Teachers keep asking us for a small wheeled robot that a class can solder and build itself and then program for the rest of the year. We'd sell it as a kit from our catalogue to schools and clubs, about 200 a year. It should turn on the spot, follow taped lines, stop at a table edge and notice things ahead. It needs a small colour screen, buttons, knobs and sound. Our lessons are written for the Nano-size ESP32 module, so that has to plug in and come out again: 43.2 x 17.8 mm, two rows of 15 pins, rows 15.24 mm apart.

It runs on 6 V from throwaway batteries that any shop sells. No lithium, please, because schools won't store it. Batteries must change without tools and last a two-hour session of driving. On fresh ones I'd like 0.15 to 0.35 m/s on a table, and it should climb a 1 in 10 ramp. The whole thing, cables included, has to fit a storage box 140 x 140 x 100 mm and weigh under 400 g ready to run. Students will want to hang their own printed add-ons on every side, up to 50 g, and run four 9 g servos at about 0.25 A each. A 13-year-old with a basic iron must manage the soldering.

The kit will sell at about $130, so keep parts and making under $65, and tooling under $1,000 in total. We have filament and resin printers, a laser cutter, a small mill, a lathe and a soldering bench. Outside we can use board houses, a sheet metal shop, a moulder and the usual component distributors.

## Design

**What it has to push**

1. The worst load is 400 g plus a 50 g add-on, or 4.4 N. A 1 in 10 ramp takes 0.44 N, and rolling drag at 5% takes 0.22 N. On a 34 mm wheel that is 0.66 x 17 / 2 = 5.6 mN m per wheel.

**The circuit board is the lid**

2. Beginners need through-hole parts with room around them, so the main board is large: 113.8 x 88.8 x 1.6 mm. I make it the top deck of an open tub, which saves a cover and leaves the electronics in view. A laser-cut plate on standoffs would also carry it, but then motors, caster and battery each need brackets and screws.

3. The tub is one PETG print. A mould at perhaps $8,000 would add $40 to each of the first 200 kits and break the tooling limit. The walls are 3 mm and the floor 2 mm. It prints floor down, with three 0.5 mm beads from each side filling the walls.

**Finding room for four AA cells**

4. Four alkaline cells give 6 V. A plain run draws about 0.4 A, so two hours take 0.8 Ah. AA cells hold about 2 Ah; AAA cells would leave little over.

5. A flat holder, 61.5 x 57.5 x 16 mm, lies in the tub and reaches into the nose. A two-layer holder would raise the deck by another cell pitch, 14.7 mm. Four cells don't fit between the motors, whose ends are 48 mm apart: side by side they take 3 x 14.7 + 14.3 = 58.4 mm, and crosswise each is up to 50.5 mm long.

**Drive and balance**

6. Two wheels, each with its own motor, turn the robot on the spot. The common yellow hobby gearmotor is about 19 mm wide with a 27 mm wheel. Beside the holder that makes 61.5 + 2 x 19 + 2 x 27 = 153.5 mm, too wide for the box. N20 gearmotors are 24 mm long and lie across the tub behind the holder.

7. At 6 V they turn at 150 rpm, which is 2.5 x π x 34 = 267 mm/s. The driver chip loses about 1.5 V, which leaves 0.20 m/s. Their working torque of 20 mN m covers the 5.6 needed. Drivers that lose less mostly come in fine-pitch packages. The L293D comes in a socketed DIP and gives 0.6 A a channel against 0.35 A stalled.

8. The third support is a ball caster, 56.5 mm ahead of the axle. It ends 13.6 mm above the floor, under a holder that starts at 15 mm. A swivelling wheel would need more height and would kick sideways in reverse.

**Motors held without screws**

9. Each motor lies in a printed cradle whose flats take the torque with 0.15 mm of play a side. One printed clip snaps over it, and a hairpin spring in the clip presses on the gearbox with an estimated 6 N. The motor would pivot on its tail, 29.8 mm from the wheel and 17.6 mm from the clip, so it lifts at 6 x 17.6 / 29.8 = 3.5 N. With the add-on at a rear corner a wheel carries up to 1.7 N, and a button press adds up to 1.6 N, which makes 3.3 N. That is too close for an estimated force in PETG, which relaxes: the hairpin must be made stiffer.

**Seeing the floor and the way ahead**

10. Two small boards look down from pods at the front corners, their optics 10 mm above the floor. They stand 78 mm ahead of the axle, so 5 degrees off course shows as 6.8 mm of sideways error. They also lead the caster by 21 mm, which leaves 0.1 s to stop at a table edge at 0.2 m/s.

11. A time-of-flight module looks through a 10 x 6 mm window in the nose, 27 mm above the floor.

**Add-ons on every side**

12. Dovetail slots run round the walls on a 12 mm pitch, 4 mm wide at the mouth and up to 1.8 mm deep, which leaves at least 1 mm of wall. They are blind at the floor, so an add-on rests there. The pods use four of the 26 and prove the fit.

**Power for servos**

13. Four servos take 1.0 A and the logic 0.07 A, so a 1.5 A low-dropout regulator in a TO-220 case suffices. It sheds about (6 - 5) x 1.07 = 1.1 W, screwed flat to the board. Its touch temperature has to be worked out, and a guard added if it needs one. The battery's worst load is 0.7 A (motors stalled) + 1.5 + 0.1 = 2.3 A, behind a 2.5 A resettable fuse and a 3 A switch; a warm fuse holds less, so its rating is still to be settled.

**Opening it for new cells**

14. The deck sits on four pegs. A lip on each side wall reaches 0.6 mm over its edge, with a flat underside so that lifting doesn't cam it open. About 22 N outward on one wall should free it; that is to be tested. Two hooks hold the battery holder, which lies back upward to keep plastic between the cells and the board's lead ends.

15. Six leads run from the motors and battery to a screw terminal, over a rear wall cut 3 mm below the deck. A comb with 0.9 mm slots pinches the 1.1 mm leads, so moving the deck doesn't tug the motor tags. Slack behind it lets the deck lie back. Ribbons link the pods to the deck, and a four-wire lead reaches the distance module through a nose notch.

**Making**

- Chassis, two clips, two pods, display bracket: PETG, filament printed, no tooling.
- Main board and two sensor boards: two-layer FR4 from a board house.
- Bought: gearmotors, wheels, caster, holder, cells, modules, electronic parts, display and regulator fixings.
- The fuse and both four-way sensor sockets are surface-mounted; our bench solders them before packing. The fuse, resistors and other small parts aren't in the model's parts list yet.

**Assembly**

1. Solder the three boards, low parts first, and the motors' leads. Plug in chips and controller. Bolt the display and its bracket on.
2. Lay the motors in their cradles, snap the clips on, press the wheels on through the arches.
3. Snap the caster in from below. Plug the lead into the distance module and slide the module into its slot.
4. With the holder still empty, clamp the leads in the terminal and press them into the comb. A loaded holder's bare ends could touch and burn a student, since the fuse is on the deck.
5. Load the holder, drop it in, cells down, and press the deck down under its lips.
6. Snap the sensor boards into the pods, slide the pods down their slots, plug in the cables.

For new cells, pull the deck's three plugs, push one wall outward, lay the deck back, draw one hook aside and turn the holder over.

**Check against the brief**

- Box: met, 119 x 102.5 mm and about 83 mm high over the ribbons, in 140 x 140 x 100.
- Under 400 g: met by estimate, 305 g; to be weighed.
- 6 V, no lithium: met, four alkaline AA cells.
- Speed: met by calculation, 0.20 m/s on fresh cells, of 0.15 to 0.35. At 1.2 V a cell it falls to about 0.15.
- Ramp: met by calculation, 5.6 of 20 mN m.
- Two hours: to be tested.
- Cells without tools: to be tested, since it depends on that 22 N push. It is slow in any case: there is no hatch, and the deck comes off each time.
- Turning, lines, obstacles: provided for; tape following and the distance module's range are to be tested.
- Table edges: missed in reverse, since nothing looks down at the rear. Floor sensors must go there too; their place, inputs, leads and cost have to be worked out. The forward stop is to be tested.
- Screen, buttons, knobs, sound: met, 1.54 inch colour display, five buttons, two knobs, beeper.
- Controller: met, in two 15-way sockets 15.24 mm apart.
- Add-ons of 50 g: slots on every side; to be tested.
- Servos: current met, 1.07 of 1.5 A. Two starting while the other two run already exceed it, and the 5 V rail sinks with the battery once that nears 5 V. Starts must be staggered or the regulator and fuse enlarged, and the voltage under load worked out.
- Beginner soldering: to be tested with a class. We fit the three surface-mounted parts, and the rest of the boards is through-hole.
- $65: not costed; prices and print hours for 200 kits a year must be added up. Printing, snaps in place of screws and catalogue parts serve it. Tooling: met, none.
- Other weak spots: a hard press over a wheel lifts its gearbox for a moment, so the clip needs a firm stop above it, and the caster's cup clears the floor by only 3 mm, so this is a robot for smooth floors.

**Still open**

The model that follows doesn't show these yet, and the kit can't go out without them:

- floor sensing at the rear;
- a stiffer hairpin and a firm stop in each motor clip;
- the fuse, resistors and other small parts in the parts list.

design.py (build123d, millimetres) builds the pieces and their assembly, and ends with product, the parts list, where each made piece names the folder of its shop programs. Its other words: bodies: what moves as one, the first standing still; joins: how the copies of a body hold; joints: a tree, each at 0 in the pose drawn; holds_by: the pair that keeps a setting, or hand, or load; flexible: thin and springy; couples: gears, screws, belts and cables; rolls: how it runs on the floor; cables: drawn only; order: each copy with the way it comes from, and how far; show: about six seconds of the product at work; slack: loose by nature, but captive; along: threaded on before the wire is fixed; yearly: how many are made in a year; spec: the ratings, loads, sizes and flows of such a product; drives: what moves each axis; unit: two parts of one bought reducer or screw. Part 1 of 2:

FILE: design.py
"""A two-wheel teaching robot whose circuit board is the deck of a printed tub.

The nose points to -y and the robot's left is +x. Heights are from the floor.
"""

import math

from build123d import *


# ---- Chassis ----
UNDERSIDE = 9
FLOOR_TOP = UNDERSIDE + 2
DECK = 35  # underside of the main board
PCB = 1.6
DECK_TOP = DECK + PCB
WALL_TOP = 38
REAR_WALL_TOP = 32  # the six leads pass over it
WALL = 3
HALF_WIDTH, NOSE_HALF = 59.5, 34
REAR_Y, SHOULDER_Y, NOSE_Y = 49.5, -27, -44.5
SIDE_IN, NOSE_SIDE_IN = HALF_WIDTH - WALL, NOSE_HALF - WALL
REAR_IN, SHOULDER_IN, NOSE_IN = REAR_Y - WALL, SHOULDER_Y + WALL, NOSE_Y + WALL
CORNER_R, EDGE_BREAK = 1.5, 0.4
PLAY, SNUG = 0.2, 0.1  # between a printed face and what slides past it, or what it locates
BARB, SHORT_BARB = 0.5, 0.4  # how far a catch reaches over what it holds; less where it stands across the layers
LEDGE, LAYER = 0.35, 0.2  # a square catch is printed as two ledges, each one layer high
CRUSH, CRUSH_R = 0.04, 0.8  # a crush rib stands this far into what it holds
RIB, SLIT = 1.6, 0.9

SLOT_PITCH, SLOT_MOUTH, SLOT_DEPTH, SLOT_SHALLOW, SLOT_CORNER = 12, 4, 1.8, 1.5, 0.3
SLOT_FLARE = 0.5  # a side, for each millimetre of depth
SLOT_X = [SLOT_PITCH * (k + 0.5) for k in range(5)]
SIDE_SLOT_Y = [-21 + SLOT_PITCH * k for k in range(3)]
FLANK_SLOT_Y = -36.5
SIDE_SLOT_STEP = 32.4
SLOT_ENTRY_W, SLOT_ENTRY_Z = 6.6, (21.4, 32.6)  # the outer rear slots are entered from behind, through a window

PEG_D, PEG_HOLE = 2.8, 3.2
HOLE_X, REAR_HOLE_Y, SIDE_PEG_Y = 53, 39, -14.8
NOSE_PEG_X, NOSE_PEG_Y = 25.4, -38.6
SPARE_PEG_Y, SPARE_PAD_X = 48.1, 48.5
POST = 6
LIP_Y, LIP_RUN_OUT = (-2, 28), 14  # a lip reaches 0.6 over the board and fades toward the stiff corners; 22 N on the wall frees it
REAR_RIB_X = 21.4

WINDOW_W, WINDOW_H, WINDOW_Z = 10, 6, 27
NOTCH_X, NOTCH_Z, RIM_HALF, RIM_T = (10, 19.5), 33, 14, 1.2

# ---- Drive ----
AXLE_Y, WHEEL_D, WHEEL_W, HUB_D = 28.5, 34, 6.5, 28
AXLE_Z = WHEEL_D / 2
TRACK = 110
ARCH_R, ARCH_CROWN = 18, 34.6
SPOKE_W, WINDOW_RADII, WINDOW_CORNER, WHEEL_TURN = 4, (4.2, 11), 1.8, 8
TREAD_RIBS = 72
TYRE_KEY_D, TYRE_KEY_W, HUB_PRESS, BOSS_D = 30, 2, 0.1, 5.6
# N20 gearmotor: 12 x 10 section, 3 mm shaft flatted to 2.5
MOTOR_D, MOTOR_FLATS, GEARBOX_L, CAN_L, CAP_L = 12, 10, 9, 13.8, 1.2
SHAFT_D, SHAFT_FLAT, SHAFT_L, SHAFT_SHOULDER, BUSH_D = 3, 2.5, 9.6, 1.5, 4
ROTOR_SHAFT_D, GEAR_PLATE, TAG_OFFSET, TAG_L = 1, 0.8, 4.2, 1.8
GEAR_RATIO, GEAR_R, PINION_R, GEAR_W, LAYSHAFT = 100, 2.3, 1.05, 0.9, (2.4, -2.4)
MOTOR_FACE_X = 48
MOTOR_END_X = MOTOR_FACE_X - GEARBOX_L - CAN_L - CAP_L
WELL_TOP, WELL_WALL, GEARBOX_END_PLAY = 30, 2, 0.3
WELL_X = MOTOR_FACE_X + GEARBOX_END_PLAY + WELL_WALL
CRADLE_HALF, CRADLE_TOP, MOTOR_PLAY = 6.9, AXLE_Z + MOTOR_D / 2, 0.15
CLIP_W, CLIP_T, CLIP_NOSE = 10.6, 1.6, 0.8
CLIP_X = WELL_X - WELL_WALL - PLAY - CLIP_W / 2
CLIP_CATCH_Z, CLIP_FOOT_Z = 19, 17
CLIP_PRELOAD = 0.4  # the gearbox bends the clip's hairpin this far, and is pressed down with 6 N

# ---- Caster, battery and distance sensor ----
CASTER_Y, BALL_D, CUP_D, CUP_FLANGE_D = -28, 10, 15, 17
CUP_LIP_Z, CUP_FLANGE_Z, CUP_TOP, CUP_BEVEL = 3, FLOOR_TOP + SNUG, 13.6, 1
BRIDGE_HALF, SEAT_BEAM, SEAT_BEAM_H, SEAT_BARB, SEAT_BARB_W = 6.4, 1.1, 4.4, 0.8, 8
HOLDER_W, HOLDER_L, HOLDER_H, HOLDER_WALL = 61.5, 57.5, 16, 1.4
HOLDER_Z, HOLDER_RIB_X, HOLDER_SIDE_H, CELL_RIB_Y = 15, 20, 12, (-12, 10)
HOLDER_TOP = HOLDER_Z + HOLDER_H  # the holder lies back upward, so that plastic stands between the cells and the board's lead ends
HOOK_W, HOOK_ROOT, HOOK_T, HOOK_HEAD, HOOK_TAB = 16, 3, 1.8, 2, 1.4
HOLDER_Y = AXLE_Y - CRADLE_HALF - PLAY - HOLDER_L / 2
CELL_D, CELL_L, CELL_PITCH, CELL_Z = 14.3, 50.3, 14.7, 8.4  # IEC LR6
CELL_X = [CELL_PITCH * (1.5 - k) for k in range(4)]
CONTACT, CONTACT_H, STUD = 0.3, 7, 0.6
CONTACT_Y = HOLDER_L / 2 - HOLDER_WALL
# Conical springs of 1.5 N/mm: cells of 49.2 to 50.5 squeeze them by 3.2 to 4.5, to 4.8 to 6.8 N
SPRING_FREE, SPRING_WIRE, SPRING_RADII, SPRING_TURNS = 7.5, 0.5, (3.1, 1.6), 4
SPRING_FITTED = 2 * (CONTACT_Y - CONTACT) - STUD - CELL_L
TOF_W, TOF_H, TOF_Y, TOF_SOCKET_X = 25.4, 12.7, -41.6, 6

# ---- Pods and sensor boards; y from the shoulder, z from the pod's underside, but POD_TOP and OPTIC_TIP_Z from the floor ----
POD_X = (SLOT_X[3] + SLOT_X[4]) / 2
POD_W, POD_L, POD_H, POD_R, POD_FLOOR = 19, 26, 13, 3, 1.2
POD_TOP = UNDERSIDE + POD_H
CATCH_Y, CATCH_W, CATCH_T, CATCH_OUT, CATCH_H = -7.7, 7.2, 1.5, 9.7, 16.6
CATCH_ROOT = 2.6  # the catch thickens toward the floor
CORE_HALF, LEAD_ROOM = 6.3, 2.6  # the core ties the pod's nose to its fingers
FINGER_PLAY, FINGER_REACH = 0.15, 1.3  # the fingers run free to the floors of their slots; the pod's weight and its tongue draw them against the flanks
POD_GAP = FINGER_PLAY / SLOT_FLARE
TONGUE_W, TONGUE_T, TONGUE_FOOT = 5.2, 1.2, 2
DETENT, DETENT_W, DETENT_SLOPE = 0.45, 3, 25  # both ramps lie this many degrees off the pull, so neither locks itself
DETENT_RUN = (DETENT + POD_GAP) / math.tan(math.radians(DETENT_SLOPE))
SENSOR_W, SENSOR_REAR, SENSOR_FRONT, SENSOR_CORNER, SENSOR_NOTCH = 17.8, -2, -25.3, 1.2, 1.4
SENSOR_PEG_X, SENSOR_PEG_Y = 6.35, -16.7
SENSOR_HEADER_Y, SENSOR_RESISTOR_Y, OPTIC_Y = -3.6, -6.7, -22.2
OPTIC_BORE, OPTIC_TIP_Z = 4.4, 10

# ---- Main board ----
PITCH, PIN, PIN_TAIL = 2.54, 0.64, 3  # 0.1 inch headers
SOCKET_H, SPACER_H, MATED = 8.5, 2.5, 6
GRIP = 0.04  # a socket's contact is this much tighter than its pin
SOCKET_CELL, PLUG_CELL, CELL_FLOOR = 1.4, 1.8, 1.5  # the contacts' cells in their housings
BOARD_HALF, BOARD_NOSE_HALF = 56.9, 29.3
BOARD_REAR, BOARD_SHOULDER, BOARD_NOSE = 46.6, -23.5, -42.2
QWIIC_X, QWIIC_Y, QWIIC_NOTCH_W, QWIIC_NOTCH_Y = 14.5, -36.4, 7.6, -40.2
QWIIC_W, QWIIC_L, QWIIC_H, QWIIC_PLUG_OUT = 6, 4.2, 2.9, 1.4  # JST SH, four ways
NANO_Y, NANO_L, NANO_W, NANO_ROWS, NANO_T = -14.5, 43.2, 17.8, 15.24, 1.4  # Arduino Nano footprint
FLASH_AT, FLASH_W, FLASH_LEG = (-3, 1.6), 5.2, 1.3  # SOIC-8
LCD_X, LCD_Y, LCD_L, LCD_W, LCD_T = -0.3, 11.6, 43.7, 32, 1.2
LCD_HOLE_DX, LCD_HOLE_DY, LCD_PIN_DX = 19.2, 13.5, -20.3
PANEL_L, PANEL_W, PANEL_H, PANEL_RIM, GLASS_LEDGE = 33.7, 31.5, 1.6, 0.7, 3.4
FLEX_W, FLEX_T = 21, 0.15
MODULE_Z = SOCKET_H + SPACER_H
BRACKET_X, BRACKET_W, BRACKET_BEAM, M2_HOLE = LCD_X + LCD_HOLE_DX, 5, 3.6, 2.4
TERMINAL_Y, TERMINAL_PITCH, TERMINAL_D, TERMINAL_H, ENTRY_Z = 42, 5.08, 7.6, 10, 3.4
DIAMOND, DIAMOND_R, RESET_AT = (-40.5, 16.2), 8.2, (40.7, 40.1)
BUTTON_W, BUTTON_H, BUTTON_D, BUTTON_TOP, BUTTON_TRAVEL, BUTTON_RIVET = 6, 3, 3.5, 4.3, 0.25, 2.1
LED_X, LED_Y, LED_STEP, POWER_LED_AT, LIGHT_AT = -31, -1.3, -6.35, (40.6, 31.7), (49.3, -7)
LED_D, LED_FLANGE, LED_H, LIGHT_LIFT = 3, 3.8, 5.2, 1
POT_X, POT_Y, POT_W, POT_FRONT, POT_REAR, POT_H = (50, 36.7), 7.4, 9.8, -5.9, 5.1, 6.8
KNOB_D, KNOB_TOP, POT_SWEEP, SHEET = 6, 20, 280, 0.4
POT_RIVETS = [(3.3, -4.6), (-3.3, 3.8)]
SWITCH_AT, SWITCH_W, SWITCH_L, SWITCH_H = (50.2, 25.8), 6.4, 14, 6.8
SLIDER_W, SLIDER_TOP, SLIDER_TRAVEL = 4, 11.7, 4
BEEPER_AT, BEEPER_D, BEEPER_H = (-34, -14.5), 12.2, 6.5
CAN_AT, CAN_D, CAN_H = [(26.8, 41.4), (4.5, 32.5), (-19.1, 41)], 6.3, 7.6
REGULATOR_AT, TAB_HOLE_DY, TAB_T = (29.2, 36.3), 16.66, 1.3  # TO-220
WASHER_T = 0.5
DRIVER_AT, BUFFER_AT, DIP_ROWS, DIP_SOCKET_H = (-4, 25.3), (10.6, 14.8), 7.62, 4
LINK_Y, PLUG_H, PLUG_TURNS = -21, 11.5, (0, 180)  # latch windows forward on the deck, rearward on the pods
JUMPER_X, JUMPER_Y, SHUNT_H, SHUNT_TOP = 31, -20.9, 6, 12.4
SHUNT_SIDE = (-1, 1, -1, -1)  # -1: floor sensor or battery divider, 1: deck sensor
SERVO_X, SERVO_Y, FRONT_SOCKET_Y = -23.8, 42, -31
HIDDEN_COLUMN = 12.7  # resistors under the controller

# ---- Cables ----
RIBBON_D, LEAD_D, QWIIC_D = 1.4, 1.1, 0.8
LEAD_BEND, QWIIC_BEND = 3.5, 2.5
QWIIC_LEAN = 2  # the lead swings this far aside in the nose notch, past the post of the distance module's slot
COMB_Y, COMB_TOP, COMB_SLOT, COMB_LEAD_Z = (35, 38), 19, 0.9, 14.6  # its slots pinch the six leads
LEFT_LOOP = [(47.7, -20.4, 59), (46.8, -21, 67), (45.8, -23.6, 74), (45, -28.8, 79.6), (44.4, -35.7, 82), (44.2, -42.8, 79),
             (44.3, -47.2, 71.6), (44.8, -48, 63), (45.5, -45.2, 55), (46.5, -39, 48.5), (47.5, -33, 42.5)]
RIGHT_LOOP = [(-48, -21.6, 59), (-47.5, -24.6, 68.6), (-47, -30.6, 77), (-46.6, -37.9, 80), (-46.4, -46, 76), (-46.5, -51.7, 68),
              (-46.8, -52.3, 60), (-47.2, -47.9, 52.6), (-47.6, -40, 48.2), (-47.9, -33.4, 43)]

ON = (Align.CENTER, Align.CENTER, Align.MIN)
HUNG = (Align.CENTER, Align.CENTER, Align.MAX)
BOTH = (1, -1)


def row(count, pitch=PITCH):
    """Points along x, centred."""
    return [(pitch * (k - (count - 1) / 2), 0) for k in range(count)]


def two_rows(count, apart):
    """Pins of a dual in-line package in the order of their numbers, the notch toward +y."""
    along = [x for x, _ in row(count // 2)]
    return [(-apart / 2, -v) for v in along] + [(apart / 2, v) for v in along]


# Lead patterns: drill, and the leads in the order of their numbers.
BUTTON_LEGS = [(s * 3.25, t * 2.25) for t in BOTH for s in (-1, 1)]
POT_PINS = [(x, 7) for x, _ in row(3, 2.5)]
POT_LUGS = [(s * 4.4, 0) for s in BOTH]
SWITCH_PINS = [(0, x) for x, _ in row(3, 4.7)]
PATTERNS = {
    "resistor": (0.8, row(2, 4 * PITCH)), "diode": (1.1, row(2, 4 * PITCH)), "disc": (0.8, row(2, 2.5)), "can": (0.8, row(2, 2.5)),
    "led": (0.9, row(2)), "beeper": (1, row(2, 5)), "button": (1.1, BUTTON_LEGS), "pot": (1, POT_PINS), "slide": (1.5, SWITCH_PINS),
    "to220": (1.1, row(3)), "to92": (0.75, [(-1.27, 0), (0, 1.27), (1.27, 0)]), "terminal": (1.3, row(6, TERMINAL_PITCH)),
    "dip16": (0.8, two_rows(16, DIP_ROWS)), "dip20": (0.8, two_rows(20, DIP_ROWS)), "nano": (1, two_rows(30, NANO_ROWS)),
    "header3": (1, row(3)), "header4": (1, row(4)), "socket4": (1, row(4)), "socket8": (1, row(8)),
    "qwiic": (0, [(x, 2) for x, _ in row(4, 1)]), "fuse": (0, row(2, 4.275)),
}
LUG_HOLE, TAB_HOLE, PORT_HOLE = 2.2, 3.5, 1

# What stands on the main board: reference: (pattern, x, y, turn).
MAIN_PARTS = {
    "A1": ("nano", 0, NANO_Y, -90),
    "J1": ("terminal", 0, TERMINAL_Y, 180),
    "J2": ("socket4", 0, FRONT_SOCKET_Y, 0),
    "J3": ("socket8", LCD_X + LCD_PIN_DX, LCD_Y, 90),
    "J4": ("qwiic", QWIIC_X, QWIIC_Y, 0),
    **{f"J{5 + k}": ("header3", SERVO_X - k * PITCH, SERVO_Y, 90) for k in range(4)},
    "J9": ("header3", POD_X, LINK_Y, 180),
    "J11": ("header4", -POD_X, LINK_Y, 180),
    **{f"J{13 + k}": ("header3", JUMPER_X, JUMPER_Y + k * PITCH, 0) for k in range(4)},
    "SW1": ("button", *RESET_AT, 0),
    **{f"SW{2 + k}": ("button", DIAMOND[0] + DIAMOND_R * u, DIAMOND[1] + DIAMOND_R * v, 0) for k, (u, v) in enumerate([(0, -1), (1, 0), (-1, 0), (0, 1)])},
    "SW6": ("slide", *SWITCH_AT, 0),
    **{f"RV{1 + k}": ("pot", x, POT_Y, 0) for k, x in enumerate(POT_X)},
    "LS1": ("beeper", *BEEPER_AT, 90),
    "U1": ("to220", *REGULATOR_AT, 180),
    "U2": ("dip16", *DRIVER_AT, 180),
    "U3": ("dip20", *BUFFER_AT, 180),
    "U4": ("to92", 36.6, -7.6, 180),
    "Q4": ("led", *LIGHT_AT, 90),
    "D1": ("led", *POWER_LED_AT, 0),
    **{f"D{2 + k}": ("led", LED_X + k * LED_STEP, LED_Y, 90) for k in range(4)},
    "D8": ("diode", 2.5, 4.5, 90),
    "F1": ("fuse", 15, 37, 0),
    "C1": ("disc", 31.9, 41, 90),
    **{ref: ("can", *at, 90) for ref, at in zip(("C2", "C3", "C7"), CAN_AT)},
    "C4": ("disc", -6.5, 12.6, 0),
    "C5": ("disc", 8, -0.4, 0),
    "C6": ("disc", 36.8, -3.2, 0),
    **{f"R{1 + 4 * c + k}": ("resistor", HIDDEN_COLUMN * (c - 1), NANO_Y + y, 0) for c in range(3) for k, (y, _) in enumerate(row(4))},
    **{f"R{13 + k}": ("resistor", SERVO_X - k * PITCH, 29.8, 90) for k in range(4)},
    "R17": ("resistor", -12, -1.5, 0),
    "R18": ("resistor", 23, 13.2, 0),
    **{f"R{19 + k}": ("resistor", 23, 5.7 + k * PITCH, 0) for k in range(2)},
    **{f"R{21 + k}": ("resistor", 13, -25.3 - k * PITCH, 0) for k in range(2)},
    "R23": ("resistor", 43.8, -9.2, 90),
    "R24": ("resistor", 45.2, 26.2, 90),
    "R25": ("resistor", -45.6, -9.2, 0),
}
LEFT_PARTS = {
    "J10": ("header3", 0, SENSOR_HEADER_Y, 180),
    **{f"R{26 + k}": ("resistor", 0, SENSOR_RESISTOR_Y - k * PITCH, 0) for k in range(2)},
    "D6": ("led", 0, OPTIC_Y, -90),
    "Q1": ("led", SENSOR_PEG_X, OPTIC_Y, 90),
}
RIGHT_PARTS = {
    "J12": ("header4", 0, SENSOR_HEADER_Y, 180),
    **{f"R{28 + k}": ("resistor", 0, SENSOR_RESISTOR_Y - k * PITCH, 0) for k in range(3)},
    "D7": ("led", 0, OPTIC_Y, -90),
    "Q2": ("led", SENSOR_PEG_X, OPTIC_Y, 90),
    "Q3": ("led", -SENSOR_PEG_X, OPTIC_Y, 90),
}
# Four analogue ports of three pads cross the front socket's row; the pads beside it stay empty: (column, row): signal.
PORT_PADS = {(0, -1): "SDA", (0, 1): "GND", (1, 1): "+3V3", (1, 2): "GND", (2, 1): "+3V3", (2, 2): "GND", (3, 1): "+3V3", (3, 2): "SCL"}
PORT_PAD_AT = [(row(4)[column][0], FRONT_SOCKET_Y + k * PITCH) for column, k in PORT_PADS]
MAIN_HOLES = [(s * x, y) for s in BOTH for x, y in ((HOLE_X, REAR_HOLE_Y), (HOLE_X, SIDE_PEG_Y), (NOSE_PEG_X, NOSE_PEG_Y))]
BOLT_AT = [(BRACKET_X, LCD_Y + s * LCD_HOLE_DY) for s in BOTH]
TAB_SCREW_AT = (REGULATOR_AT[0], REGULATOR_AT[1] - TAB_HOLE_DY)
SENSOR_PEGS = [(s * SENSOR_PEG_X, SENSOR_PEG_Y) for s in BOTH]


def leads_of(part):
    """Where the leads of a board's part lie on that board."""
    pattern, x, y, turn = part
    c, s = math.cos(math.radians(turn)), math.sin(math.radians(turn))
    return [(x + u * c - v * s, y + u * s + v * c) for u, v in PATTERNS[pattern][1]]


def span(x0, x1, y0, y1, mode=Mode.ADD):
    """A rectangle of the open sketch, by its edges."""
    with Locations(((x0 + x1) / 2, (y0 + y1) / 2)):
        Rectangle(abs(x1 - x0), abs(y1 - y0), mode=mode)


def block(x0, x1, y0, y1, z0, z1, mode=Mode.ADD):
    """A box of the open part, by its faces."""
    with Locations(((x0 + x1) / 2, (y0 + y1) / 2, (z0 + z1) / 2)):
        Box(abs(x1 - x0), abs(y1 - y0), abs(z1 - z0), mode=mode)


def outline(*points, mode=Mode.ADD):
    """A polygon of the open sketch, whichever way round its corners are given."""
    turning = sum(a[0] * b[1] - a[1] * b[0] for a, b in zip(points, points[1:] + points[:1]))
    Polygon(*(points if turning > 0 else points[::-1]), align=None, mode=mode)


def mirrored(points):
    """The corners of a symmetric outline from those of its +x half."""
    return [*points, *[(-x, y) for x, y in reversed(points)]]


def pins(points, z0, z1, wide=PIN, thick=PIN, mode=Mode.ADD):
    """Square leads of the open part, or their holes."""
    with Locations(*[(x, y, z0) for x, y in points]):
        Box(wide, thick, z1 - z0, align=ON, mode=mode)


def upright(shape):
    return shape.edges().filter_by(Axis.Z)


def top_edges(shape):
    return shape.edges().group_by(Axis.Z)[-1]


# ======== Printed pieces ========

def dovetail(mouth, depth):
    """Corners of a dovetail that opens on y = 0 and widens toward +y."""
    return mirrored([(mouth / 2, 0), (mouth / 2 + SLOT_FLARE * depth, depth)])


def slot_room(top=WALL_TOP, step=None, entry=False):
    """An accessory slot, blind at the floor; above step it is shallower, and an entry is a window a little wider than its back."""
    with BuildPart() as room:
        with BuildSketch(Plane.XY.offset(FLOOR_TOP)) as plan:
            outline(*dovetail(SLOT_MOUTH, SLOT_DEPTH))
            fillet(plan.vertices().group_by(Axis.Y)[-1], SLOT_CORNER)
        extrude(amount=top - FLOOR_TOP)
        if step:
            with BuildSketch(Plane.YZ):
                outline((SLOT_DEPTH, step), (SLOT_DEPTH, top), (SLOT_SHALLOW, top), (SLOT_SHALLOW, step + SLOT_DEPTH - SLOT_SHALLOW))
            extrude(amount=SLOT_MOUTH, both=True, mode=Mode.SUBTRACT)
        if entry:
            block(-SLOT_ENTRY_W / 2, SLOT_ENTRY_W / 2, 0, SLOT_DEPTH, *SLOT_ENTRY_Z)
    return room.part


def square_catch(face, z):
    """Corners of a catch that stands out from x = face toward -x: two flat ledges from z upward, then a land."""
    return [(face, z), (face - LEDGE, z), (face - LEDGE, z + LAYER), (face - 2 * LEDGE, z + LAYER), (face - 2 * LEDGE, z + 2 * LAYER)]


def crush_ribs(points, top):
    """Round ribs of the open part, from the floor up, with a pointed lead-in."""
    with Locations(*[(x, y, FLOOR_TOP) for x, y in points]):
        Cylinder(CRUSH_R, top - FLOOR_TOP, align=ON)
    with Locations(*[(x, y, top) for x, y in points]):
        Cone(CRUSH_R, CRUSH_R / 4, 2, align=ON)


def arch(grow=0):
    """The opening for a wheel in the side wall, flat at its crown."""
    radius = ARCH_R + grow
    with BuildSketch() as opening:
        with Locations((AXLE_Y, AXLE_Z)):
            Circle(radius)
        span(AXLE_Y - radius, AXLE_Y + radius, -radius, AXLE_Z)
        span(AXLE_Y - radius, AXLE_Y + radius, ARCH_CROWN, WALL_TOP, Mode.SUBTRACT)
    return opening.sketch


def deck_lip():
    """The catch along the top of a side wall, with a lead-in of 35 degrees."""
    face, front, rear = BOARD_HALF + SNUG, LIP_Y[0] - LIP_RUN_OUT, LIP_Y[1] + LIP_RUN_OUT
    tip = face - 2 * LEDGE
    with BuildPart() as lip:
        with BuildSketch(Plane.XZ.offset(-front)):
            outline(*square_catch(face, DECK_TOP), (face, WALL_TOP))
        extrude(amount=front - rear)
        with BuildSketch():
            outline((face, front), (face, rear), (tip, LIP_Y[1]), (tip, LIP_Y[0]))
        extrude(amount=WALL_TOP, mode=Mode.INTERSECT)
    return lip.part


def make_chassis():
    deep, side_slot, rear_slot = slot_room(), slot_room(step=SIDE_SLOT_STEP), slot_room(REAR_WALL_TOP, entry=True)
    groove_x, gearbox_x = BOARD_HALF + SNUG, MOTOR_FACE_X - GEARBOX_L
    pocket = MOTOR_FLATS / 2 + MOTOR_PLAY
    with BuildPart() as chassis:
        # tub
        with BuildSketch(Plane.XY.offset(UNDERSIDE)) as plan:
            outline(*mirrored([(NOSE_HALF, NOSE_Y), (NOSE_HALF, SHOULDER_Y), (HALF_WIDTH, SHOULDER_Y), (HALF_WIDTH, REAR_Y)]))
            fillet([v for v in plan.vertices() if abs(v.X) > NOSE_HALF + 1 or v.Y < SHOULDER_Y - 1], CORNER_R)
        extrude(amount=WALL_TOP - UNDERSIDE)
        chamfer(chassis.edges().group_by(Axis.Z)[0] + top_edges(chassis), EDGE_BREAK)
        with BuildSketch(Plane.XY.offset(FLOOR_TOP)):
            outline(*mirrored([(NOSE_SIDE_IN, NOSE_IN), (NOSE_SIDE_IN, SHOULDER_IN), (SIDE_IN, SHOULDER_IN), (SIDE_IN, REAR_IN)]))
        extrude(amount=WALL_TOP, mode=Mode.SUBTRACT)
        split(bisect_by=Plane.YZ)  # the left half is built, then mirrored
        block(0, NOSE_SIDE_IN, NOSE_Y, NOSE_IN, DECK, WALL_TOP, Mode.SUBTRACT)
        block(0, SPARE_PAD_X, REAR_IN, REAR_Y, REAR_WALL_TOP, WALL_TOP, Mode.SUBTRACT)
        chamfer(chassis.edges().filter_by(Axis.X).sort_by_distance((0, REAR_IN, REAR_WALL_TOP))[0], EDGE_BREAK)
        block(0, SIDE_IN, REAR_IN, REAR_Y, DECK, WALL_TOP, Mode.SUBTRACT)

        # rebate for the board, and the lip that snaps over its edge
        block(SIDE_IN, groove_x, SHOULDER_IN, BOARD_REAR + PLAY, DECK, WALL_TOP, Mode.SUBTRACT)
        add(deck_lip())

        # wheel well and arch
        block(WELL_X - WELL_WALL, SIDE_IN, AXLE_Y - ARCH_R - WELL_WALL, REAR_IN, FLOOR_TOP, WELL_TOP)
        block(WELL_X, SIDE_IN, AXLE_Y - ARCH_R, REAR_IN, UNDERSIDE, WELL_TOP, Mode.SUBTRACT)
        extrude(Plane.YZ.offset(SIDE_IN) * arch(), WALL, mode=Mode.SUBTRACT)
        extrude(Plane.YZ.offset(HALF_WIDTH) * arch(EDGE_BREAK), -EDGE_BREAK, taper=45, mode=Mode.SUBTRACT)

        # motor cradle: the gearbox stands on the floor, between the well's wall and the can's saddle; two crush ribs centre the can's tail
        with BuildSketch(Plane.YZ.offset(MOTOR_END_X + CAP_L)):
            span(AXLE_Y - CRADLE_HALF, AXLE_Y + CRADLE_HALF, FLOOR_TOP, CRADLE_TOP)
            span(AXLE_Y - pocket, AXLE_Y + pocket, AXLE_Z, CRADLE_TOP, Mode.SUBTRACT)
        extrude(amount=WELL_X - WELL_WALL - MOTOR_END_X - CAP_L)
        chamfer([e for e in chassis.edges(Select.LAST).filter_by(Axis.X) if abs(e.center().Z - CRADLE_TOP) < 0.01], EDGE_BREAK)
        with BuildSketch(Plane.YZ.offset(MOTOR_END_X + CAP_L)):
            with Locations((AXLE_Y, AXLE_Z + MOTOR_PLAY)):
                Circle(MOTOR_D / 2 + MOTOR_PLAY)
            span(AXLE_Y - pocket, AXLE_Y + pocket, UNDERSIDE, AXLE_Z, Mode.INTERSECT)
        extrude(amount=CAN_L, mode=Mode.SUBTRACT)
        block(gearbox_x, WELL_X - WELL_WALL, AXLE_Y - pocket, AXLE_Y + pocket, FLOOR_TOP, AXLE_Z, Mode.SUBTRACT)
        rib_y = MOTOR_FLATS / 2 + CRUSH_R - CRUSH
        crush_ribs([(MOTOR_END_X + CAP_L + 2, AXLE_Y + s * rib_y) for s in BOTH], AXLE_Z + 3)
        with BuildSketch(Plane.YZ.offset(WELL_X)):
            with Locations((AXLE_Y, WELL_TOP)):
                SlotCenterToCenter(2 * (WELL_TOP - AXLE_Z), BOSS_D + 1, rotation=90)
                Rectangle(BOSS_D + 1, BOSS_D + 1, rotation=45)
        extrude(amount=-WELL_WALL, mode=Mode.SUBTRACT)
        with Locations(*[(CLIP_X, AXLE_Y + s * CRADLE_HALF, CLIP_CATCH_Z) for s in BOTH]):
            Box(CLIP_W + 2 * PLAY, 2 * (BARB + PLAY), CLIP_CATCH_Z - CLIP_FOOT_Z + 2 * PLAY, align=HUNG, mode=Mode.SUBTRACT)

        # posts under the board, and ribs under the battery holder, under its cells and beside it
        with BuildSketch(Plane.XY.offset(FLOOR_TOP)):
            span(HOLE_X - POST / 2, SIDE_IN, SIDE_PEG_Y - POST / 2, SIDE_PEG_Y + POST / 2)
            span(NOSE_PEG_X - POST / 2, NOSE_SIDE_IN, NOSE_IN, HOLDER_Y - HOLDER_L / 2 - PLAY)
            span(WELL_X - WELL_WALL, WELL_X + WELL_WALL, AXLE_Y - ARCH_R - WELL_WALL, AXLE_Y - ARCH_R)
            span(WELL_X - WELL_WALL, WELL_X, REAR_IN - WALL, REAR_IN)
            span(REAR_RIB_X - RIB / 2, REAR_RIB_X + RIB / 2, REAR_IN - WALL, REAR_IN)
        extrude(amount=DECK - FLOOR_TOP)
        block(0, HOLDER_RIB_X, AXLE_Y - CRADLE_HALF, AXLE_Y - CRADLE_HALF + RIB, FLOOR_TOP, HOLDER_Z + WALL)
        block(NOSE_SIDE_IN, NOSE_SIDE_IN + RIB, SHOULDER_IN, AXLE_Y - ARCH_R, FLOOR_TOP, HOLDER_TOP - HOLDER_SIDE_H + WALL)
        block(HOLDER_RIB_X - RIB, HOLDER_RIB_X, NOSE_IN, AXLE_Y - CRADLE_HALF, FLOOR_TOP, HOLDER_Z)
        for y in CELL_RIB_Y:
            block(0, CELL_X[0] + WALL, y - RIB / 2, y + RIB / 2, FLOOR_TOP, HOLDER_Z)
        with BuildSketch(Plane.XY.offset(DECK)):
            with Locations((HOLE_X, SIDE_PEG_Y), (NOSE_PEG_X, NOSE_PEG_Y), (HOLE_X, SPARE_PEG_Y)):
                Circle(PEG_D / 2)
        extrude(amount=PCB + PLAY)
        chamfer([e for e in chassis.edges(Select.LAST).filter_by(GeomType.CIRCLE) if e.center().Z > DECK_TOP], 0.3)

        # a hook on each side catches square over the holder's back; a fingernail on its tab draws it aside
        hook_x, head = HOLDER_W / 2 + SNUG, HOLDER_TOP + HOOK_HEAD
        back = hook_x + HOOK_T
        block(NOSE_SIDE_IN, NOSE_SIDE_IN + RIB, HOLDER_Y - HOOK_W / 2 - SLIT, HOLDER_Y + HOOK_W / 2 + SLIT, FLOOR_TOP, DECK, Mode.SUBTRACT)
        with BuildSketch(Plane.XZ.offset(-HOLDER_Y)):
            outline((hook_x, FLOOR_TOP), *square_catch(hook_x, HOLDER_TOP), (hook_x + SNUG, head), (back + HOOK_TAB, head),
                    (back + HOOK_TAB, HOLDER_TOP + HOOK_TAB), (back, HOLDER_TOP), (hook_x + HOOK_ROOT, FLOOR_TOP))
        extrude(amount=HOOK_W / 2, both=True)

        # caster seat: a bridge between the battery ribs guides the cup's flange and bears on its bevel
        seat_r, throat_r, seat_x = CUP_FLANGE_D / 2 + SNUG, CUP_FLANGE_D / 2 - CUP_BEVEL, HOLDER_RIB_X - RIB
        block(0, seat_x, CASTER_Y - BRIDGE_HALF, CASTER_Y + BRIDGE_HALF, FLOOR_TOP, HOLDER_Z)
        with BuildSketch(Plane.XZ.offset(-CASTER_Y)):
            outline((0, UNDERSIDE), (seat_r + EDGE_BREAK, UNDERSIDE), (seat_r, UNDERSIDE + EDGE_BREAK), (seat_r, CUP_TOP - CUP_BEVEL - SNUG),
                    (throat_r - PLAY, CUP_TOP + PLAY), (0, CUP_TOP + PLAY))
        revolve(axis=Axis((0, CASTER_Y, 0), (0, 0, 1)), mode=Mode.SUBTRACT)
        # before and behind it a tall beam, held at both ends, springs aside and snaps a square ledge under the flange
        beam_y, barb_y = seat_r + SNUG, CUP_FLANGE_D / 2 - SEAT_BARB
        for s in BOTH:
            block(0, seat_x, CASTER_Y + s * BRIDGE_HALF, CASTER_Y + s * (beam_y + SEAT_BEAM + SLIT), UNDERSIDE, FLOOR_TOP, Mode.SUBTRACT)
            block(0, seat_x, CASTER_Y + s * beam_y, CASTER_Y + s * (beam_y + SEAT_BEAM), UNDERSIDE, UNDERSIDE + SEAT_BEAM_H)
            with BuildSketch(Plane.YZ):
                outline(*[(CASTER_Y + s * y, z) for y, z in ((beam_y, UNDERSIDE), (beam_y, FLOOR_TOP), (barb_y, FLOOR_TOP), (barb_y, FLOOR_TOP - LAYER))])
            extrude(amount=SEAT_BARB_W / 2)

        # a comb holds the six leads, so that the deck's moves don't reach the motors' tags or the holder's rivets
        with BuildSketch(Plane.XZ.offset(-COMB_Y[0])):
            span(0, 3 * TERMINAL_PITCH + 1, FLOOR_TOP, COMB_TOP)
            with Locations(*[(x, COMB_TOP) for x, _ in row(6, TERMINAL_PITCH) if x > 0]):
                Rectangle(COMB_SLOT, 2 * (COMB_TOP - COMB_LEAD_Z) + LEAD_D, mode=Mode.SUBTRACT)
                outline((-LEAD_D, 0), (0, -2 * LEAD_D), (LEAD_D, 0), mode=Mode.SUBTRACT)
        extrude(amount=COMB_Y[0] - COMB_Y[1])

        # slot for the distance module behind the window
        tof_edge, tof_foot = TOF_W / 2 + PLAY, WINDOW_Z - TOF_H / 2
        block(tof_edge - RIB, tof_edge + RIB, NOSE_IN, TOF_Y + PCB + 1.3, FLOOR_TOP, NOTCH_Z)
        with BuildSketch(Plane.XY.offset(tof_foot)):
            span(0, tof_edge, TOF_Y - PLAY, TOF_Y + PCB + PLAY)
            span(0, tof_edge - RIB, NOSE_Y + RIB, NOSE_IN)
        extrude(amount=DECK, mode=Mode.SUBTRACT)
        block(0, RIM_HALF, NOSE_Y + RIM_T, NOSE_IN, NOTCH_Z, DECK, Mode.SUBTRACT)

        # accessory slots
        with Locations(*[Location((x, NOSE_Y)) for x in SLOT_X[1:3]], *[Location((x, SHOULDER_Y)) for x in SLOT_X[3:]],
                       *[Location((x, REAR_Y), 180) for x in SLOT_X[:3]], Location((NOSE_HALF, FLANK_SLOT_Y), 90)):
            add(deep, mode=Mode.SUBTRACT)
        with Locations(*[Location((HALF_WIDTH, y), 90) for y in SIDE_SLOT_Y]):
            add(side_slot, mode=Mode.SUBTRACT)
        with Locations(*[Location((x, REAR_Y), 180) for x in SLOT_X[3:]]):
            add(rear_slot, mode=Mode.SUBTRACT)
        # a dimple whose roof lies on the pod's detent
        crest_z = POD_TOP - DETENT_RUN
        with BuildSketch(Plane.YZ.offset(POD_X)):
            crest_y, foot = SHOULDER_Y + DETENT, crest_z - DETENT_RUN - PLAY
            outline((SHOULDER_Y - POD_GAP, POD_TOP), (crest_y, crest_z), (crest_y + PLAY, crest_z - 2 * PLAY), (crest_y + PLAY, foot), (SHOULDER_Y - POD_GAP, foot))
        extrude(amount=DETENT_W / 2 + 0.3, both=True, mode=Mode.SUBTRACT)
        mirror(about=Plane.YZ)

        # sensor window and the notch for the Qwiic lead
        with BuildSketch(Plane.XZ.offset(-NOSE_Y)):
            with Locations((0, WINDOW_Z)):
                SlotOverall(WINDOW_W, WINDOW_H)
            span(*NOTCH_X, NOTCH_Z, DECK)
        extrude(amount=-WALL, mode=Mode.SUBTRACT)
    return chassis.part


def make_motor_clip():
    """A saddle round the motor's axis, x across and y up: its legs click into the cradle, and a hairpin in it presses the gearbox on the floor"""
    catch, foot, nose = CLIP_CATCH_Z - AXLE_Z, CLIP_FOOT_Z - AXLE_Z, MOTOR_D / 2 - CLIP_PRELOAD
    leg_in, tip, bend = CRADLE_HALF + SNUG, CRADLE_HALF - BARB, CLIP_T + SLIT / 2
    leg_out, middle = leg_in + CLIP_T, nose + CLIP_NOSE + bend
    bend_x, root = leg_in - SLIT - bend, middle + bend + SLIT
    with BuildPart() as clip:
        with BuildSketch() as profile:
            outline(*mirrored([(leg_in, root), (leg_in, catch), (tip, catch), (tip, catch - 0.4), (leg_in + 0.2, foot), (leg_out, foot), (leg_out, root + CLIP_T)]))
            fillet(profile.vertices().group_by(Axis.Y)[-1], CLIP_T / 2)
            with Locations((bend_x, middle)):
                Circle(bend)
                Circle(SLIT / 2, mode=Mode.SUBTRACT)
            span(bend_x - bend, bend_x, middle - bend, middle + bend, Mode.SUBTRACT)
            span(-leg_in, bend_x, middle + SLIT / 2, middle + bend)
            span(0, bend_x, middle - bend, middle - SLIT / 2)
            with Locations((0, nose + (CLIP_NOSE + CLIP_T) / 2)):
                Circle((CLIP_NOSE + CLIP_T) / 2)
            fillet([v for v in profile.vertices() if abs(abs(v.X) - leg_in) < 0.01 and v.Y > middle], 0.4)
        extrude(amount=CLIP_W / 2, both=True)
    return clip.part


def make_pod():
    inner, half = CATCH_OUT - CATCH_T, CATCH_W / 2
    notch, board_top = SENSOR_W / 2 - SENSOR_NOTCH, POD_H + PCB + 0.05
    tip = notch - SHORT_BARB
    with BuildPart() as catch:
        with BuildSketch(Plane.XZ):
            outline((POD_W / 2 - EDGE_BREAK, 0), (CATCH_OUT, CATCH_OUT - POD_W / 2 + EDGE_BREAK), (CATCH_OUT, CATCH_H),
                    (tip + 1, CATCH_H), (tip, board_top + 0.6), (tip, board_top + 0.3), (tip + 0.3, board_top),
                    (notch + 0.1, board_top), (notch + 0.1, POD_H), (inner, POD_H - 1), (CATCH_OUT - CATCH_ROOT, POD_FLOOR), (CATCH_OUT - CATCH_ROOT, 0))
        extrude(amount=half, both=True)
        with BuildSketch():
            outline((CATCH_OUT, half), (inner, half), (tip, half - inner + tip), (tip, inner - tip - half), (inner, -half), (CATCH_OUT, -half))
        extrude(amount=CATCH_H, mode=Mode.INTERSECT)
    with BuildPart() as pod:
        with BuildSketch() as plan:
            span(-POD_W / 2, POD_W / 2, -POD_L, -POD_GAP)
            fillet(plan.vertices().group_by(Axis.Y)[0], POD_R)
            fillet(plan.vertices().group_by(Axis.Y)[-1], 1)
        extrude(amount=POD_H)
        chamfer(pod.edges().group_by(Axis.Z)[0] + top_edges(pod), EDGE_BREAK)
        # room for the lead ends and for the catches to spring
        with BuildSketch(Plane.XY.offset(POD_FLOOR)):
            for s in BOTH:
                span(s * CORE_HALF, s * POD_W, CATCH_Y - half - SLIT, CATCH_Y + half + SLIT)
        extrude(amount=POD_H, mode=Mode.SUBTRACT)
        block(-CORE_HALF, CORE_HALF, SENSOR_PEG_Y + PEG_D, -POD_GAP - TONGUE_T - SLIT, POD_H - LEAD_ROOM, POD_H, Mode.SUBTRACT)
        # a tongue between the fingers clicks into a dimple in the shoulder; its foot is slit free of the floor and bends with it
        tongue_root = -POD_GAP - TONGUE_T - TONGUE_FOOT
        block(-TONGUE_W / 2, TONGUE_W / 2, tongue_root, -POD_GAP - TONGUE_T, POD_FLOOR, POD_H, Mode.SUBTRACT)
        for s in BOTH:
            block(s * TONGUE_W / 2, s * (TONGUE_W / 2 + SLIT), tongue_root, 0, 0, POD_H, Mode.SUBTRACT)
        block(-TONGUE_W / 2, TONGUE_W / 2, -POD_GAP - TONGUE_T, -POD_GAP, POD_FLOOR, POD_H)
        with BuildSketch(Plane.YZ):
            outline((-POD_GAP, POD_H), (DETENT, POD_H - DETENT_RUN), (DETENT, POD_H - DETENT_RUN - LAYER), (-POD_GAP, POD_H - 2 * DETENT_RUN - LAYER))
        extrude(amount=DETENT_W / 2, both=True)
        with Locations(*[Location((0, CATCH_Y), turn) for turn in (0, 180)]):
            add(catch.part)
        # three bores shade the optical parts from each other
        with Locations(*[(k * SENSOR_PEG_X, OPTIC_Y, POD_H) for k in (-1, 0, 1)]):
            CounterSinkHole(OPTIC_BORE / 2, OPTIC_BORE / 2 + 0.2)
        with BuildSketch(Plane.XY.offset(POD_H)):
            with Locations(*SENSOR_PEGS):
                Circle(PEG_D / 2)
        extrude(amount=PCB + PLAY)
        chamfer([e for e in pod.edges(Select.LAST).filter_by(GeomType.CIRCLE) if e.center().Z > POD_H + 1], 0.3)
        # two dovetail fingers stand on the floors of their slots, their flanks on the slots' flanks
        seat = FLOOR_TOP - UNDERSIDE
        with BuildSketch(Plane.XY.offset(seat)) as fingers:
            with Locations(*[(x, -POD_GAP) for x, _ in row(2, SLOT_PITCH)]):
                outline(*mirrored([(SLOT_MOUTH / 2 - FINGER_PLAY, -1), *dovetail(SLOT_MOUTH - 2 * FINGER_PLAY, POD_GAP + FINGER_REACH)[:2]]))
            fillet(fingers.vertices().group_by(Axis.Y)[-1], SLOT_CORNER - 0.1)
        extrude(amount=POD_H - seat)
        with BuildSketch(Plane.YZ):
            outline((BARB, seat), (FINGER_REACH, seat), (FINGER_REACH, seat + FINGER_REACH - BARB))
        extrude(amount=POD_W, both=True, mode=Mode.SUBTRACT)
    return pod.part


def make_display_bracket():
    inside, under = LCD_HOLE_DY - BRACKET_W / 2, MODULE_Z - BRACKET_BEAM
    with BuildPart() as bracket:
        Box(BRACKET_W, 2 * LCD_HOLE_DY + BRACKET_W, MODULE_Z, align=ON)
        with BuildSketch(Plane.YZ):
            outline(*mirrored([(inside, 0), (inside, under - 1.5), (inside - 1.5, under)]))
        extrude(amount=BRACKET_W, both=True, mode=Mode.SUBTRACT)
        fillet([e for e in upright(bracket) if abs(e.center().Y) > LCD_HOLE_DY], 1.2)
        with Locations(*[(0, s * LCD_HOLE_DY, MODULE_Z) for s in BOTH]):
            CounterSinkHole(M2_HOLE / 2, M2_HOLE / 2 + 0.3)
    return bracket.part


# ======== Circuit boards ========

def main_board_outline():
    with BuildSketch() as plan:
        outline(*mirrored([(BOARD_NOSE_HALF, BOARD_NOSE), (BOARD_NOSE_HALF, BOARD_SHOULDER), (BOARD_HALF, BOARD_SHOULDER), (BOARD_HALF, BOARD_REAR)]))
        fillet(plan.vertices().group_by(Axis.Y)[0], 2.5)
        span(QWIIC_X - QWIIC_NOTCH_W / 2, QWIIC_X + QWIIC_NOTCH_W / 2, BOARD_NOSE, QWIIC_NOTCH_Y, Mode.SUBTRACT)
        fillet([v for v in plan.vertices() if v.Y > BOARD_SHOULDER - 1 or abs(v.X - QWIIC_X) < QWIIC_NOTCH_W], 0.8)
    return plan.sketch


def sensor_board_outline():
    edge, notch, cut = SENSOR_W / 2, SENSOR_W / 2 - SENSOR_NOTCH, SENSOR_CORNER
    mouth = CATCH_W / 2 + SLIT
    with BuildSketch() as plan:
        outline(*mirrored([(edge - cut, SENSOR_FRONT), (edge, SENSOR_FRONT + cut), (edge, CATCH_Y - mouth), (notch, CATCH_Y - mouth + SENSOR_NOTCH),
                           (notch, CATCH_Y + mouth - SENSOR_NOTCH), (edge, CATCH_Y + mouth), (edge - cut, SENSOR_REAR)]))
        fillet([v for v in plan.vertices() if abs(abs(v.X) - notch) < 0.01], 1)
    return plan.sketch


def drilled_board(plan, parts, holes):
    """A bare board with a hole for each lead, and the holes {diameter: places}."""
    drills = {d: list(places) for d, places in holes.items()}
    for part in parts.values():
        drills.setdefault(PATTERNS[part[0]][0], []).extend(leads_of(part))
    with BuildPart() as board:
        extrude(plan, PCB)
        for d, places in drills.items():
            if d:
                with Locations(*[(x, y, PCB) for x, y in places]):
                    Hole(d / 2)
    return board.part


def make_main_board():
    lugs = [(x + u, POT_Y + v) for x in POT_X for u, v in POT_LUGS]
    return drilled_board(main_board_outline(), MAIN_PARTS, {PEG_HOLE: MAIN_HOLES, LUG_HOLE: lugs + BOLT_AT, TAB_HOLE: [TAB_SCREW_AT], PORT_HOLE: PORT_PAD_AT})


def make_left_sensor_board():
    return drilled_board(sensor_board_outline(), LEFT_PARTS, {PEG_HOLE: SENSOR_PEGS})


def make_right_sensor_board():
    return drilled_board(sensor_board_outline(), RIGHT_PARTS, {PEG_HOLE: SENSOR_PEGS})


# ======== Gearmotor: axis z, gearbox face on z = 0, flats toward y ========

CAN_END = -GEARBOX_L - CAN_L
GEAR_LEVELS = [-GEARBOX_L + GEAR_PLATE + 0.4 + 1.1 * k for k in range(6)]


def can_section(inset=0):
    with BuildSketch() as section:
        Circle(MOTOR_D / 2 - inset)
        Rectangle(MOTOR_D, MOTOR_FLATS - 2 * inset, mode=Mode.INTERSECT)
    return section.sketch


def make_motor_can():
    with BuildPart() as can:
        extrude(Plane.XY.offset(CAN_END) * can_section(), CAN_L)
        extrude(Plane.XY.offset(CAN_END) * can_section(0.5), CAN_L - 0.6, mode=Mode.SUBTRACT)
        with Locations((0, 0, -GEARBOX_L)):
            Hole(ROTOR_SHAFT_D / 2 + 0.02)
        # swages that keep the magnets apart
        for s in BOTH:
            with BuildSketch(Plane.XZ.offset(s * MOTOR_FLATS / 2)):
                with Locations(*[(t * 1.7, CAN_END + CAN_L / 2) for t in BOTH]):
                    SlotOverall(6, 0.9, rotation=90)
            extrude(amount=-s * 0.2, mode=Mode.SUBTRACT)
    return can.part


def make_motor_magnet():
    """One of two ferrite shells in the can"""
    with BuildPart() as magnet:
        with BuildSketch(Plane.XY.offset(CAN_END + 3.4)):
            add(can_section(0.5))
            Circle(4, mode=Mode.SUBTRACT)
            span(2.2, MOTOR_D, -MOTOR_D, MOTOR_D, Mode.INTERSECT)
        extrude(amount=8.6)
    return magnet.part


def make_motor_end_cap():
    with BuildPart() as cap:
        extrude(Plane.XY.offset(CAN_END) * can_section(), -CAP_L)
        with Locations((0, 0, CAN_END - CAP_L)):
            Cylinder(2.5, 1.2, align=HUNG)
        with Locations((0, 0, CAN_END)):
            Hole(ROTOR_SHAFT_D / 2 + 0.02)
        pins(row(2, 2 * TAG_OFFSET), CAN_END - CAP_L - TAG_L, CAN_END - CAP_L, 0.3, 1.5)
    return cap.part


def make_motor_rotor():
    """Three wound poles, commutator, shaft and pinion"""
    with BuildPart() as rotor:
        with BuildSketch(Plane.XY.offset(CAN_END + 4)):
            Circle(3.8)
            with PolarLocations(3.2, 3):
                Rectangle(3, 0.9, mode=Mode.SUBTRACT)
        extrude(amount=7.4)
        with BuildSketch(Plane.XZ):
            span(0, ROTOR_SHAFT_D / 2, CAN_END - CAP_L - 1, GEAR_LEVELS[0])
            span(0, 1.3, CAN_END + 0.05, CAN_END + 3)
            span(0, 1.3, CAN_END + 11.4, -GEARBOX_L - 0.65)
            span(0, PINION_R, GEAR_LEVELS[0], GEAR_LEVELS[0] + GEAR_W)
        revolve(axis=Axis.Z)
    return rotor.part


def make_gearbox_frame():
    with BuildPart() as frame:
        with BuildSketch(Plane.XY.offset(-GEARBOX_L), Plane.XY.offset(-GEAR_PLATE)):
            RectangleRounded(MOTOR_D, MOTOR_FLATS, 0.6)
        extrude(amount=GEAR_PLATE)
        with BuildSketch(Plane.XY.offset(-5.6)):
            RectangleRounded(MOTOR_D, MOTOR_FLATS, 0.6)
            span(-GEAR_R - 0.2, MOTOR_D, -MOTOR_D, GEAR_R + 0.2, Mode.SUBTRACT)
        extrude(amount=GEAR_PLATE)
        with Locations(*[(s * 4.5, s * 3.5, 0) for s in BOTH]):
            Cylinder(1.2, GEARBOX_L, align=HUNG)
        Cylinder(BUSH_D / 2, 0.7, align=ON)
        with Locations((0, 0, 0.7)):
            Hole(SHAFT_D / 2 + 0.02)
        with Locations(*row(2, 9)):
            Hole(0.8, GEAR_PLATE)  # M1.6 face holes, unused
    return frame.part

def make_gear_train():
    """Five idler clusters, in turn on the layshaft and on the output's spindle, without their teeth"""
    with BuildPart() as gears:
        for k, z in enumerate(GEAR_LEVELS[:5]):
            with Locations(Pos(*((0, 0) if k % 2 else LAYSHAFT), z)):
                Cylinder(GEAR_R, GEAR_W, align=ON)
                Cylinder(PINION_R + (0.1 if k < 4 else 0), GEAR_LEVELS[k + 1] - z + GEAR_W, align=ON)
        with Locations((*LAYSHAFT, -GEAR_PLATE)):
            Cylinder(0.5, GEARBOX_L - 2 * GEAR_PLATE, align=HUNG)
        Hole(ROTOR_SHAFT_D / 2 + 0.02)
    return gears.part


def make_output_shaft():
    with BuildPart() as shaft:
        with BuildSketch(Plane.XZ):
            span(0, SHAFT_D / 2, GEAR_LEVELS[5], SHAFT_L)
            span(0, GEAR_R, GEAR_LEVELS[5], -GEAR_PLATE - 0.05)
            span(0, ROTOR_SHAFT_D / 2, GEAR_LEVELS[1], GEAR_LEVELS[5])
        revolve(axis=Axis.Z)
        chamfer(top_edges(shaft), 0.3)
        block(SHAFT_FLAT - SHAFT_D / 2, SHAFT_D, -SHAFT_D, SHAFT_D, SHAFT_SHOULDER, SHAFT_L, Mode.SUBTRACT)
    return shaft.part


# ======== Wheel: axis z, centred, the slit toward +x ========

def make_wheel_hub():
    inner, outer = WINDOW_RADII
    with BuildPart() as hub:
        Cylinder(HUB_D / 2, WHEEL_W)
        Cylinder(TYRE_KEY_D / 2, TYRE_KEY_W)
        with BuildSketch() as windows:
            Circle(outer)
            Circle(inner, mode=Mode.SUBTRACT)
            with PolarLocations(outer / 2 + 1, 3, start_angle=60):
                Rectangle(outer, SPOKE_W, mode=Mode.SUBTRACT)
            fillet(windows.vertices(), WINDOW_CORNER)
        extrude(amount=WHEEL_W, both=True, mode=Mode.SUBTRACT)
        fillet([e for face in (hub.faces().sort_by(Axis.Z)[k] for k in (0, -1)) for wire in face.inner_wires() for e in wire.edges()], 0.4)
        with BuildSketch():
            Circle((SHAFT_D - HUB_PRESS) / 2)
            span(SHAFT_FLAT - SHAFT_D / 2, SHAFT_D, -SHAFT_D, SHAFT_D, Mode.SUBTRACT)
            span(0, inner + 1, -0.45, 0.45)
        extrude(amount=WHEEL_W, both=True, mode=Mode.SUBTRACT)
        # a boss leads the shaft in, and stops on the shoulder at the end of its flat
        with BuildSketch(Plane.XY.offset(-WHEEL_W / 2)):
            Circle(BOSS_D / 2)
            Circle((SHAFT_D + HUB_PRESS) / 2, mode=Mode.SUBTRACT)
            span(SHAFT_FLAT - SHAFT_D / 2, SHAFT_D / 2 + HUB_PRESS, -SHAFT_D / 2, SHAFT_D / 2)
        extrude(amount=MOTOR_FACE_X + SHAFT_SHOULDER - (TRACK - WHEEL_W) / 2)
    return hub.part


def make_tyre():
    with BuildPart() as tyre:
        with BuildSketch(Plane.XZ) as section:
            span(HUB_D / 2, WHEEL_D / 2, -WHEEL_W / 2, WHEEL_W / 2)
            chamfer(section.vertices().group_by(Axis.X)[-1], 0.7)
            span(HUB_D / 2, TYRE_KEY_D / 2, -TYRE_KEY_W / 2, TYRE_KEY_W / 2, Mode.SUBTRACT)
        revolve(axis=Axis.Z)
        with PolarLocations(WHEEL_D / 2, TREAD_RIBS):
            Box(0.6, 0.6, WHEEL_W, mode=Mode.SUBTRACT)
    return tyre.part


# ======== Caster: origin at the ball's centre ========

def make_caster_cup():
    lip, flange, top = (z - BALL_D / 2 for z in (CUP_LIP_Z, CUP_FLANGE_Z, CUP_TOP))
    with BuildPart() as cup:
        with BuildSketch(Plane.XZ):
            outline((0, lip), (CUP_D / 2 - 2, lip), (CUP_D / 2, lip + 2), (CUP_D / 2, flange), (CUP_FLANGE_D / 2, flange),
                    (CUP_FLANGE_D / 2, top - CUP_BEVEL), (CUP_FLANGE_D / 2 - CUP_BEVEL, top), (0, top))
        revolve(axis=Axis.Z)
        Sphere(BALL_D / 2 + 0.03, mode=Mode.SUBTRACT)
    return cup.part


def make_caster_ball():
    with BuildPart() as ball:
        Sphere(BALL_D / 2)
    return ball.part


# ======== Battery ========

def make_battery_holder():
    with BuildPart() as holder:
        Box(HOLDER_W, HOLDER_L, HOLDER_H, align=ON)
        fillet(upright(holder), 1)
        with BuildSketch(Plane.XZ):
            with Locations(*[(x, CELL_Z + 0.1) for x in CELL_X]):
                Circle(CELL_D / 2 + 0.1)
            span(CELL_X[0], CELL_X[-1], CELL_Z - CONTACT_H / 2, HOLDER_H)
            span(CELL_X[0] + CELL_D / 2 + 0.1, CELL_X[-1] - CELL_D / 2 - 0.1, CELL_Z, HOLDER_H)
            span(-HOLDER_W, HOLDER_W, HOLDER_SIDE_H, HOLDER_H)
        extrude(amount=CONTACT_Y, both=True, mode=Mode.SUBTRACT)
        for end, rivets in ((1, (CELL_X[0], 0, CELL_X[-1])), (-1, (CELL_PITCH, -CELL_PITCH))):
            with BuildSketch(Plane.XZ):
                with Locations(*[(x, CELL_Z) for x in rivets]):
                    Circle(1)
            extrude(amount=-end * HOLDER_L, mode=Mode.SUBTRACT)
    return holder.part


def contact(spring_at=None, stud_at=None):
    """A contact strip on z = 0 with a rivet, and a conical spring, a stud or both. The spring stands squeezed, as under its cell."""
    ends = [x for x in (spring_at, stud_at) if x is not None]
    with BuildPart() as strip:
        block(min(ends) - 3.2, max(ends) + 3.2, -CONTACT_H / 2, CONTACT_H / 2, 0, CONTACT)
        if spring_at is not None:
            foot, tip = SPRING_RADII
            with BuildLine():
                coil = Helix(SPRING_FITTED / SPRING_TURNS, SPRING_FITTED, foot, (spring_at, 0, CONTACT), cone_angle=math.degrees(math.atan2(tip - foot, SPRING_FITTED)))
            with BuildSketch(Plane(coil @ 0, z_dir=coil % 0)):
                Circle(SPRING_WIRE / 2)
            sweep(is_frenet=True)
        if stud_at is not None:
            with Locations((stud_at, 0, CONTACT)):
                Cylinder(2, STUD, align=ON)
        Cylinder(1, HOLDER_WALL, align=HUNG)
        with Locations((0, 0, -HOLDER_WALL)):
            Cylinder(1.6, CONTACT, align=HUNG)
    return strip.part


def make_cell_link():
    return contact(CELL_PITCH / 2, -CELL_PITCH / 2)


def make_plus_contact():
    return contact(stud_at=0)


def make_minus_contact():
    return contact(spring_at=0)


def make_cell():
    with BuildPart() as cell:
        Cylinder(CELL_D / 2, CELL_L - 1.2, align=ON)
        chamfer(cell.edges().filter_by(GeomType.CIRCLE), 0.4)
        Cylinder(2.55, CELL_L, align=ON)
    return cell.part


# ======== Bought parts of the boards: origin on the board's top face ========

def strip_socket(ways):
    with BuildPart() as socket:
        Box(ways * PITCH + 0.4, 2.5, SOCKET_H, align=ON)
        pins(row(ways), 0, CELL_FLOOR, PIN, 0.4, Mode.SUBTRACT)
        pins(row(ways), CELL_FLOOR, SOCKET_H, SOCKET_CELL, SOCKET_CELL, Mode.SUBTRACT)
    return socket.part


def make_socket_contact():
    """A box contact on a solder tail"""
    with BuildPart() as box:
        pins(row(1), -PIN_TAIL, CELL_FLOOR, PIN, 0.4)
        pins(row(1), CELL_FLOOR, SOCKET_H - 1, SOCKET_CELL, SOCKET_CELL)
        pins(row(1), SOCKET_H - MATED - 0.3, SOCKET_H, PIN, PIN - GRIP, Mode.SUBTRACT)
    return box.part


def pin_header(ways):
    with BuildPart() as header:
        with BuildSketch():
            with Locations(*row(ways)):
                RectangleRounded(PITCH, 2.5, 0.4)
            Rectangle((ways - 1) * PITCH, 1.9)
        extrude(amount=SPACER_H)
        pins(row(ways), 0, SPACER_H, mode=Mode.SUBTRACT)
    return header.part


def make_header_pin():
    with BuildPart() as pin:
        pins(row(1), -PIN_TAIL, SPACER_H + MATED)
        chamfer(top_edges(pin), 0.15)
    return pin.part


def ribbon_plug(ways):
    with BuildPart() as plug:
        Box(ways * PITCH, 2.5, PLUG_H, align=ON)
        pins(row(ways), 0, CELL_FLOOR, 1, 1, Mode.SUBTRACT)
        pins(row(ways), CELL_FLOOR, PLUG_H, PLUG_CELL, PLUG_CELL, Mode.SUBTRACT)
        pins([(x, 1.25) for x, _ in row(ways)], 4.5, 7, 1.4, 0.8, Mode.SUBTRACT)  # latch windows
        pins([(x, s * 1.25) for x, _ in row(ways - 1) for s in BOTH], 0, PLUG_H, 0.2, 0.4, Mode.SUBTRACT)
    return plug.part


def make_plug_contact():
    """The box that is crimped to a ribbon's wire"""
    with BuildPart() as crimp:
        pins(row(1), CELL_FLOOR, PLUG_H - CELL_FLOOR, PLUG_CELL, PLUG_CELL)
        pins(row(1), CELL_FLOOR, MATED + 0.5, PIN, PIN - GRIP, Mode.SUBTRACT)
    return crimp.part


def make_controller_socket():
    return strip_socket(15)


def make_display_socket():
    return strip_socket(8)


def make_front_socket():
    return strip_socket(4)


def make_header_3():
    return pin_header(3)


def make_header_4():
    return pin_header(4)


def make_ribbon_plug_3():
    return ribbon_plug(3)


def make_ribbon_plug_4():
    return ribbon_plug(4)


def make_shunt():
    with BuildPart() as shunt:
        Box(2 * PITCH - 0.1, 2.4, SHUNT_H + 0.6, align=ON)
        Box(2 * PITCH - 0.1, 1.2, SHUNT_TOP, align=ON)
        with Locations(*[(0, s * 0.6, SHUNT_TOP - 1 - k) for s in BOTH for k in range(4)]):
            Box(2 * PITCH - 1.1, 0.4, 0.4)  # grip ribs
        pins(row(2), 0, MATED + 0.2, PIN, PIN - GRIP, Mode.SUBTRACT)
    return shunt.part


NANO_PINS = [(x, s * NANO_ROWS / 2) for x, _ in row(15) for s in BOTH]
LCD_PINS = [(LCD_PIN_DX, y) for y, _ in row(8)]
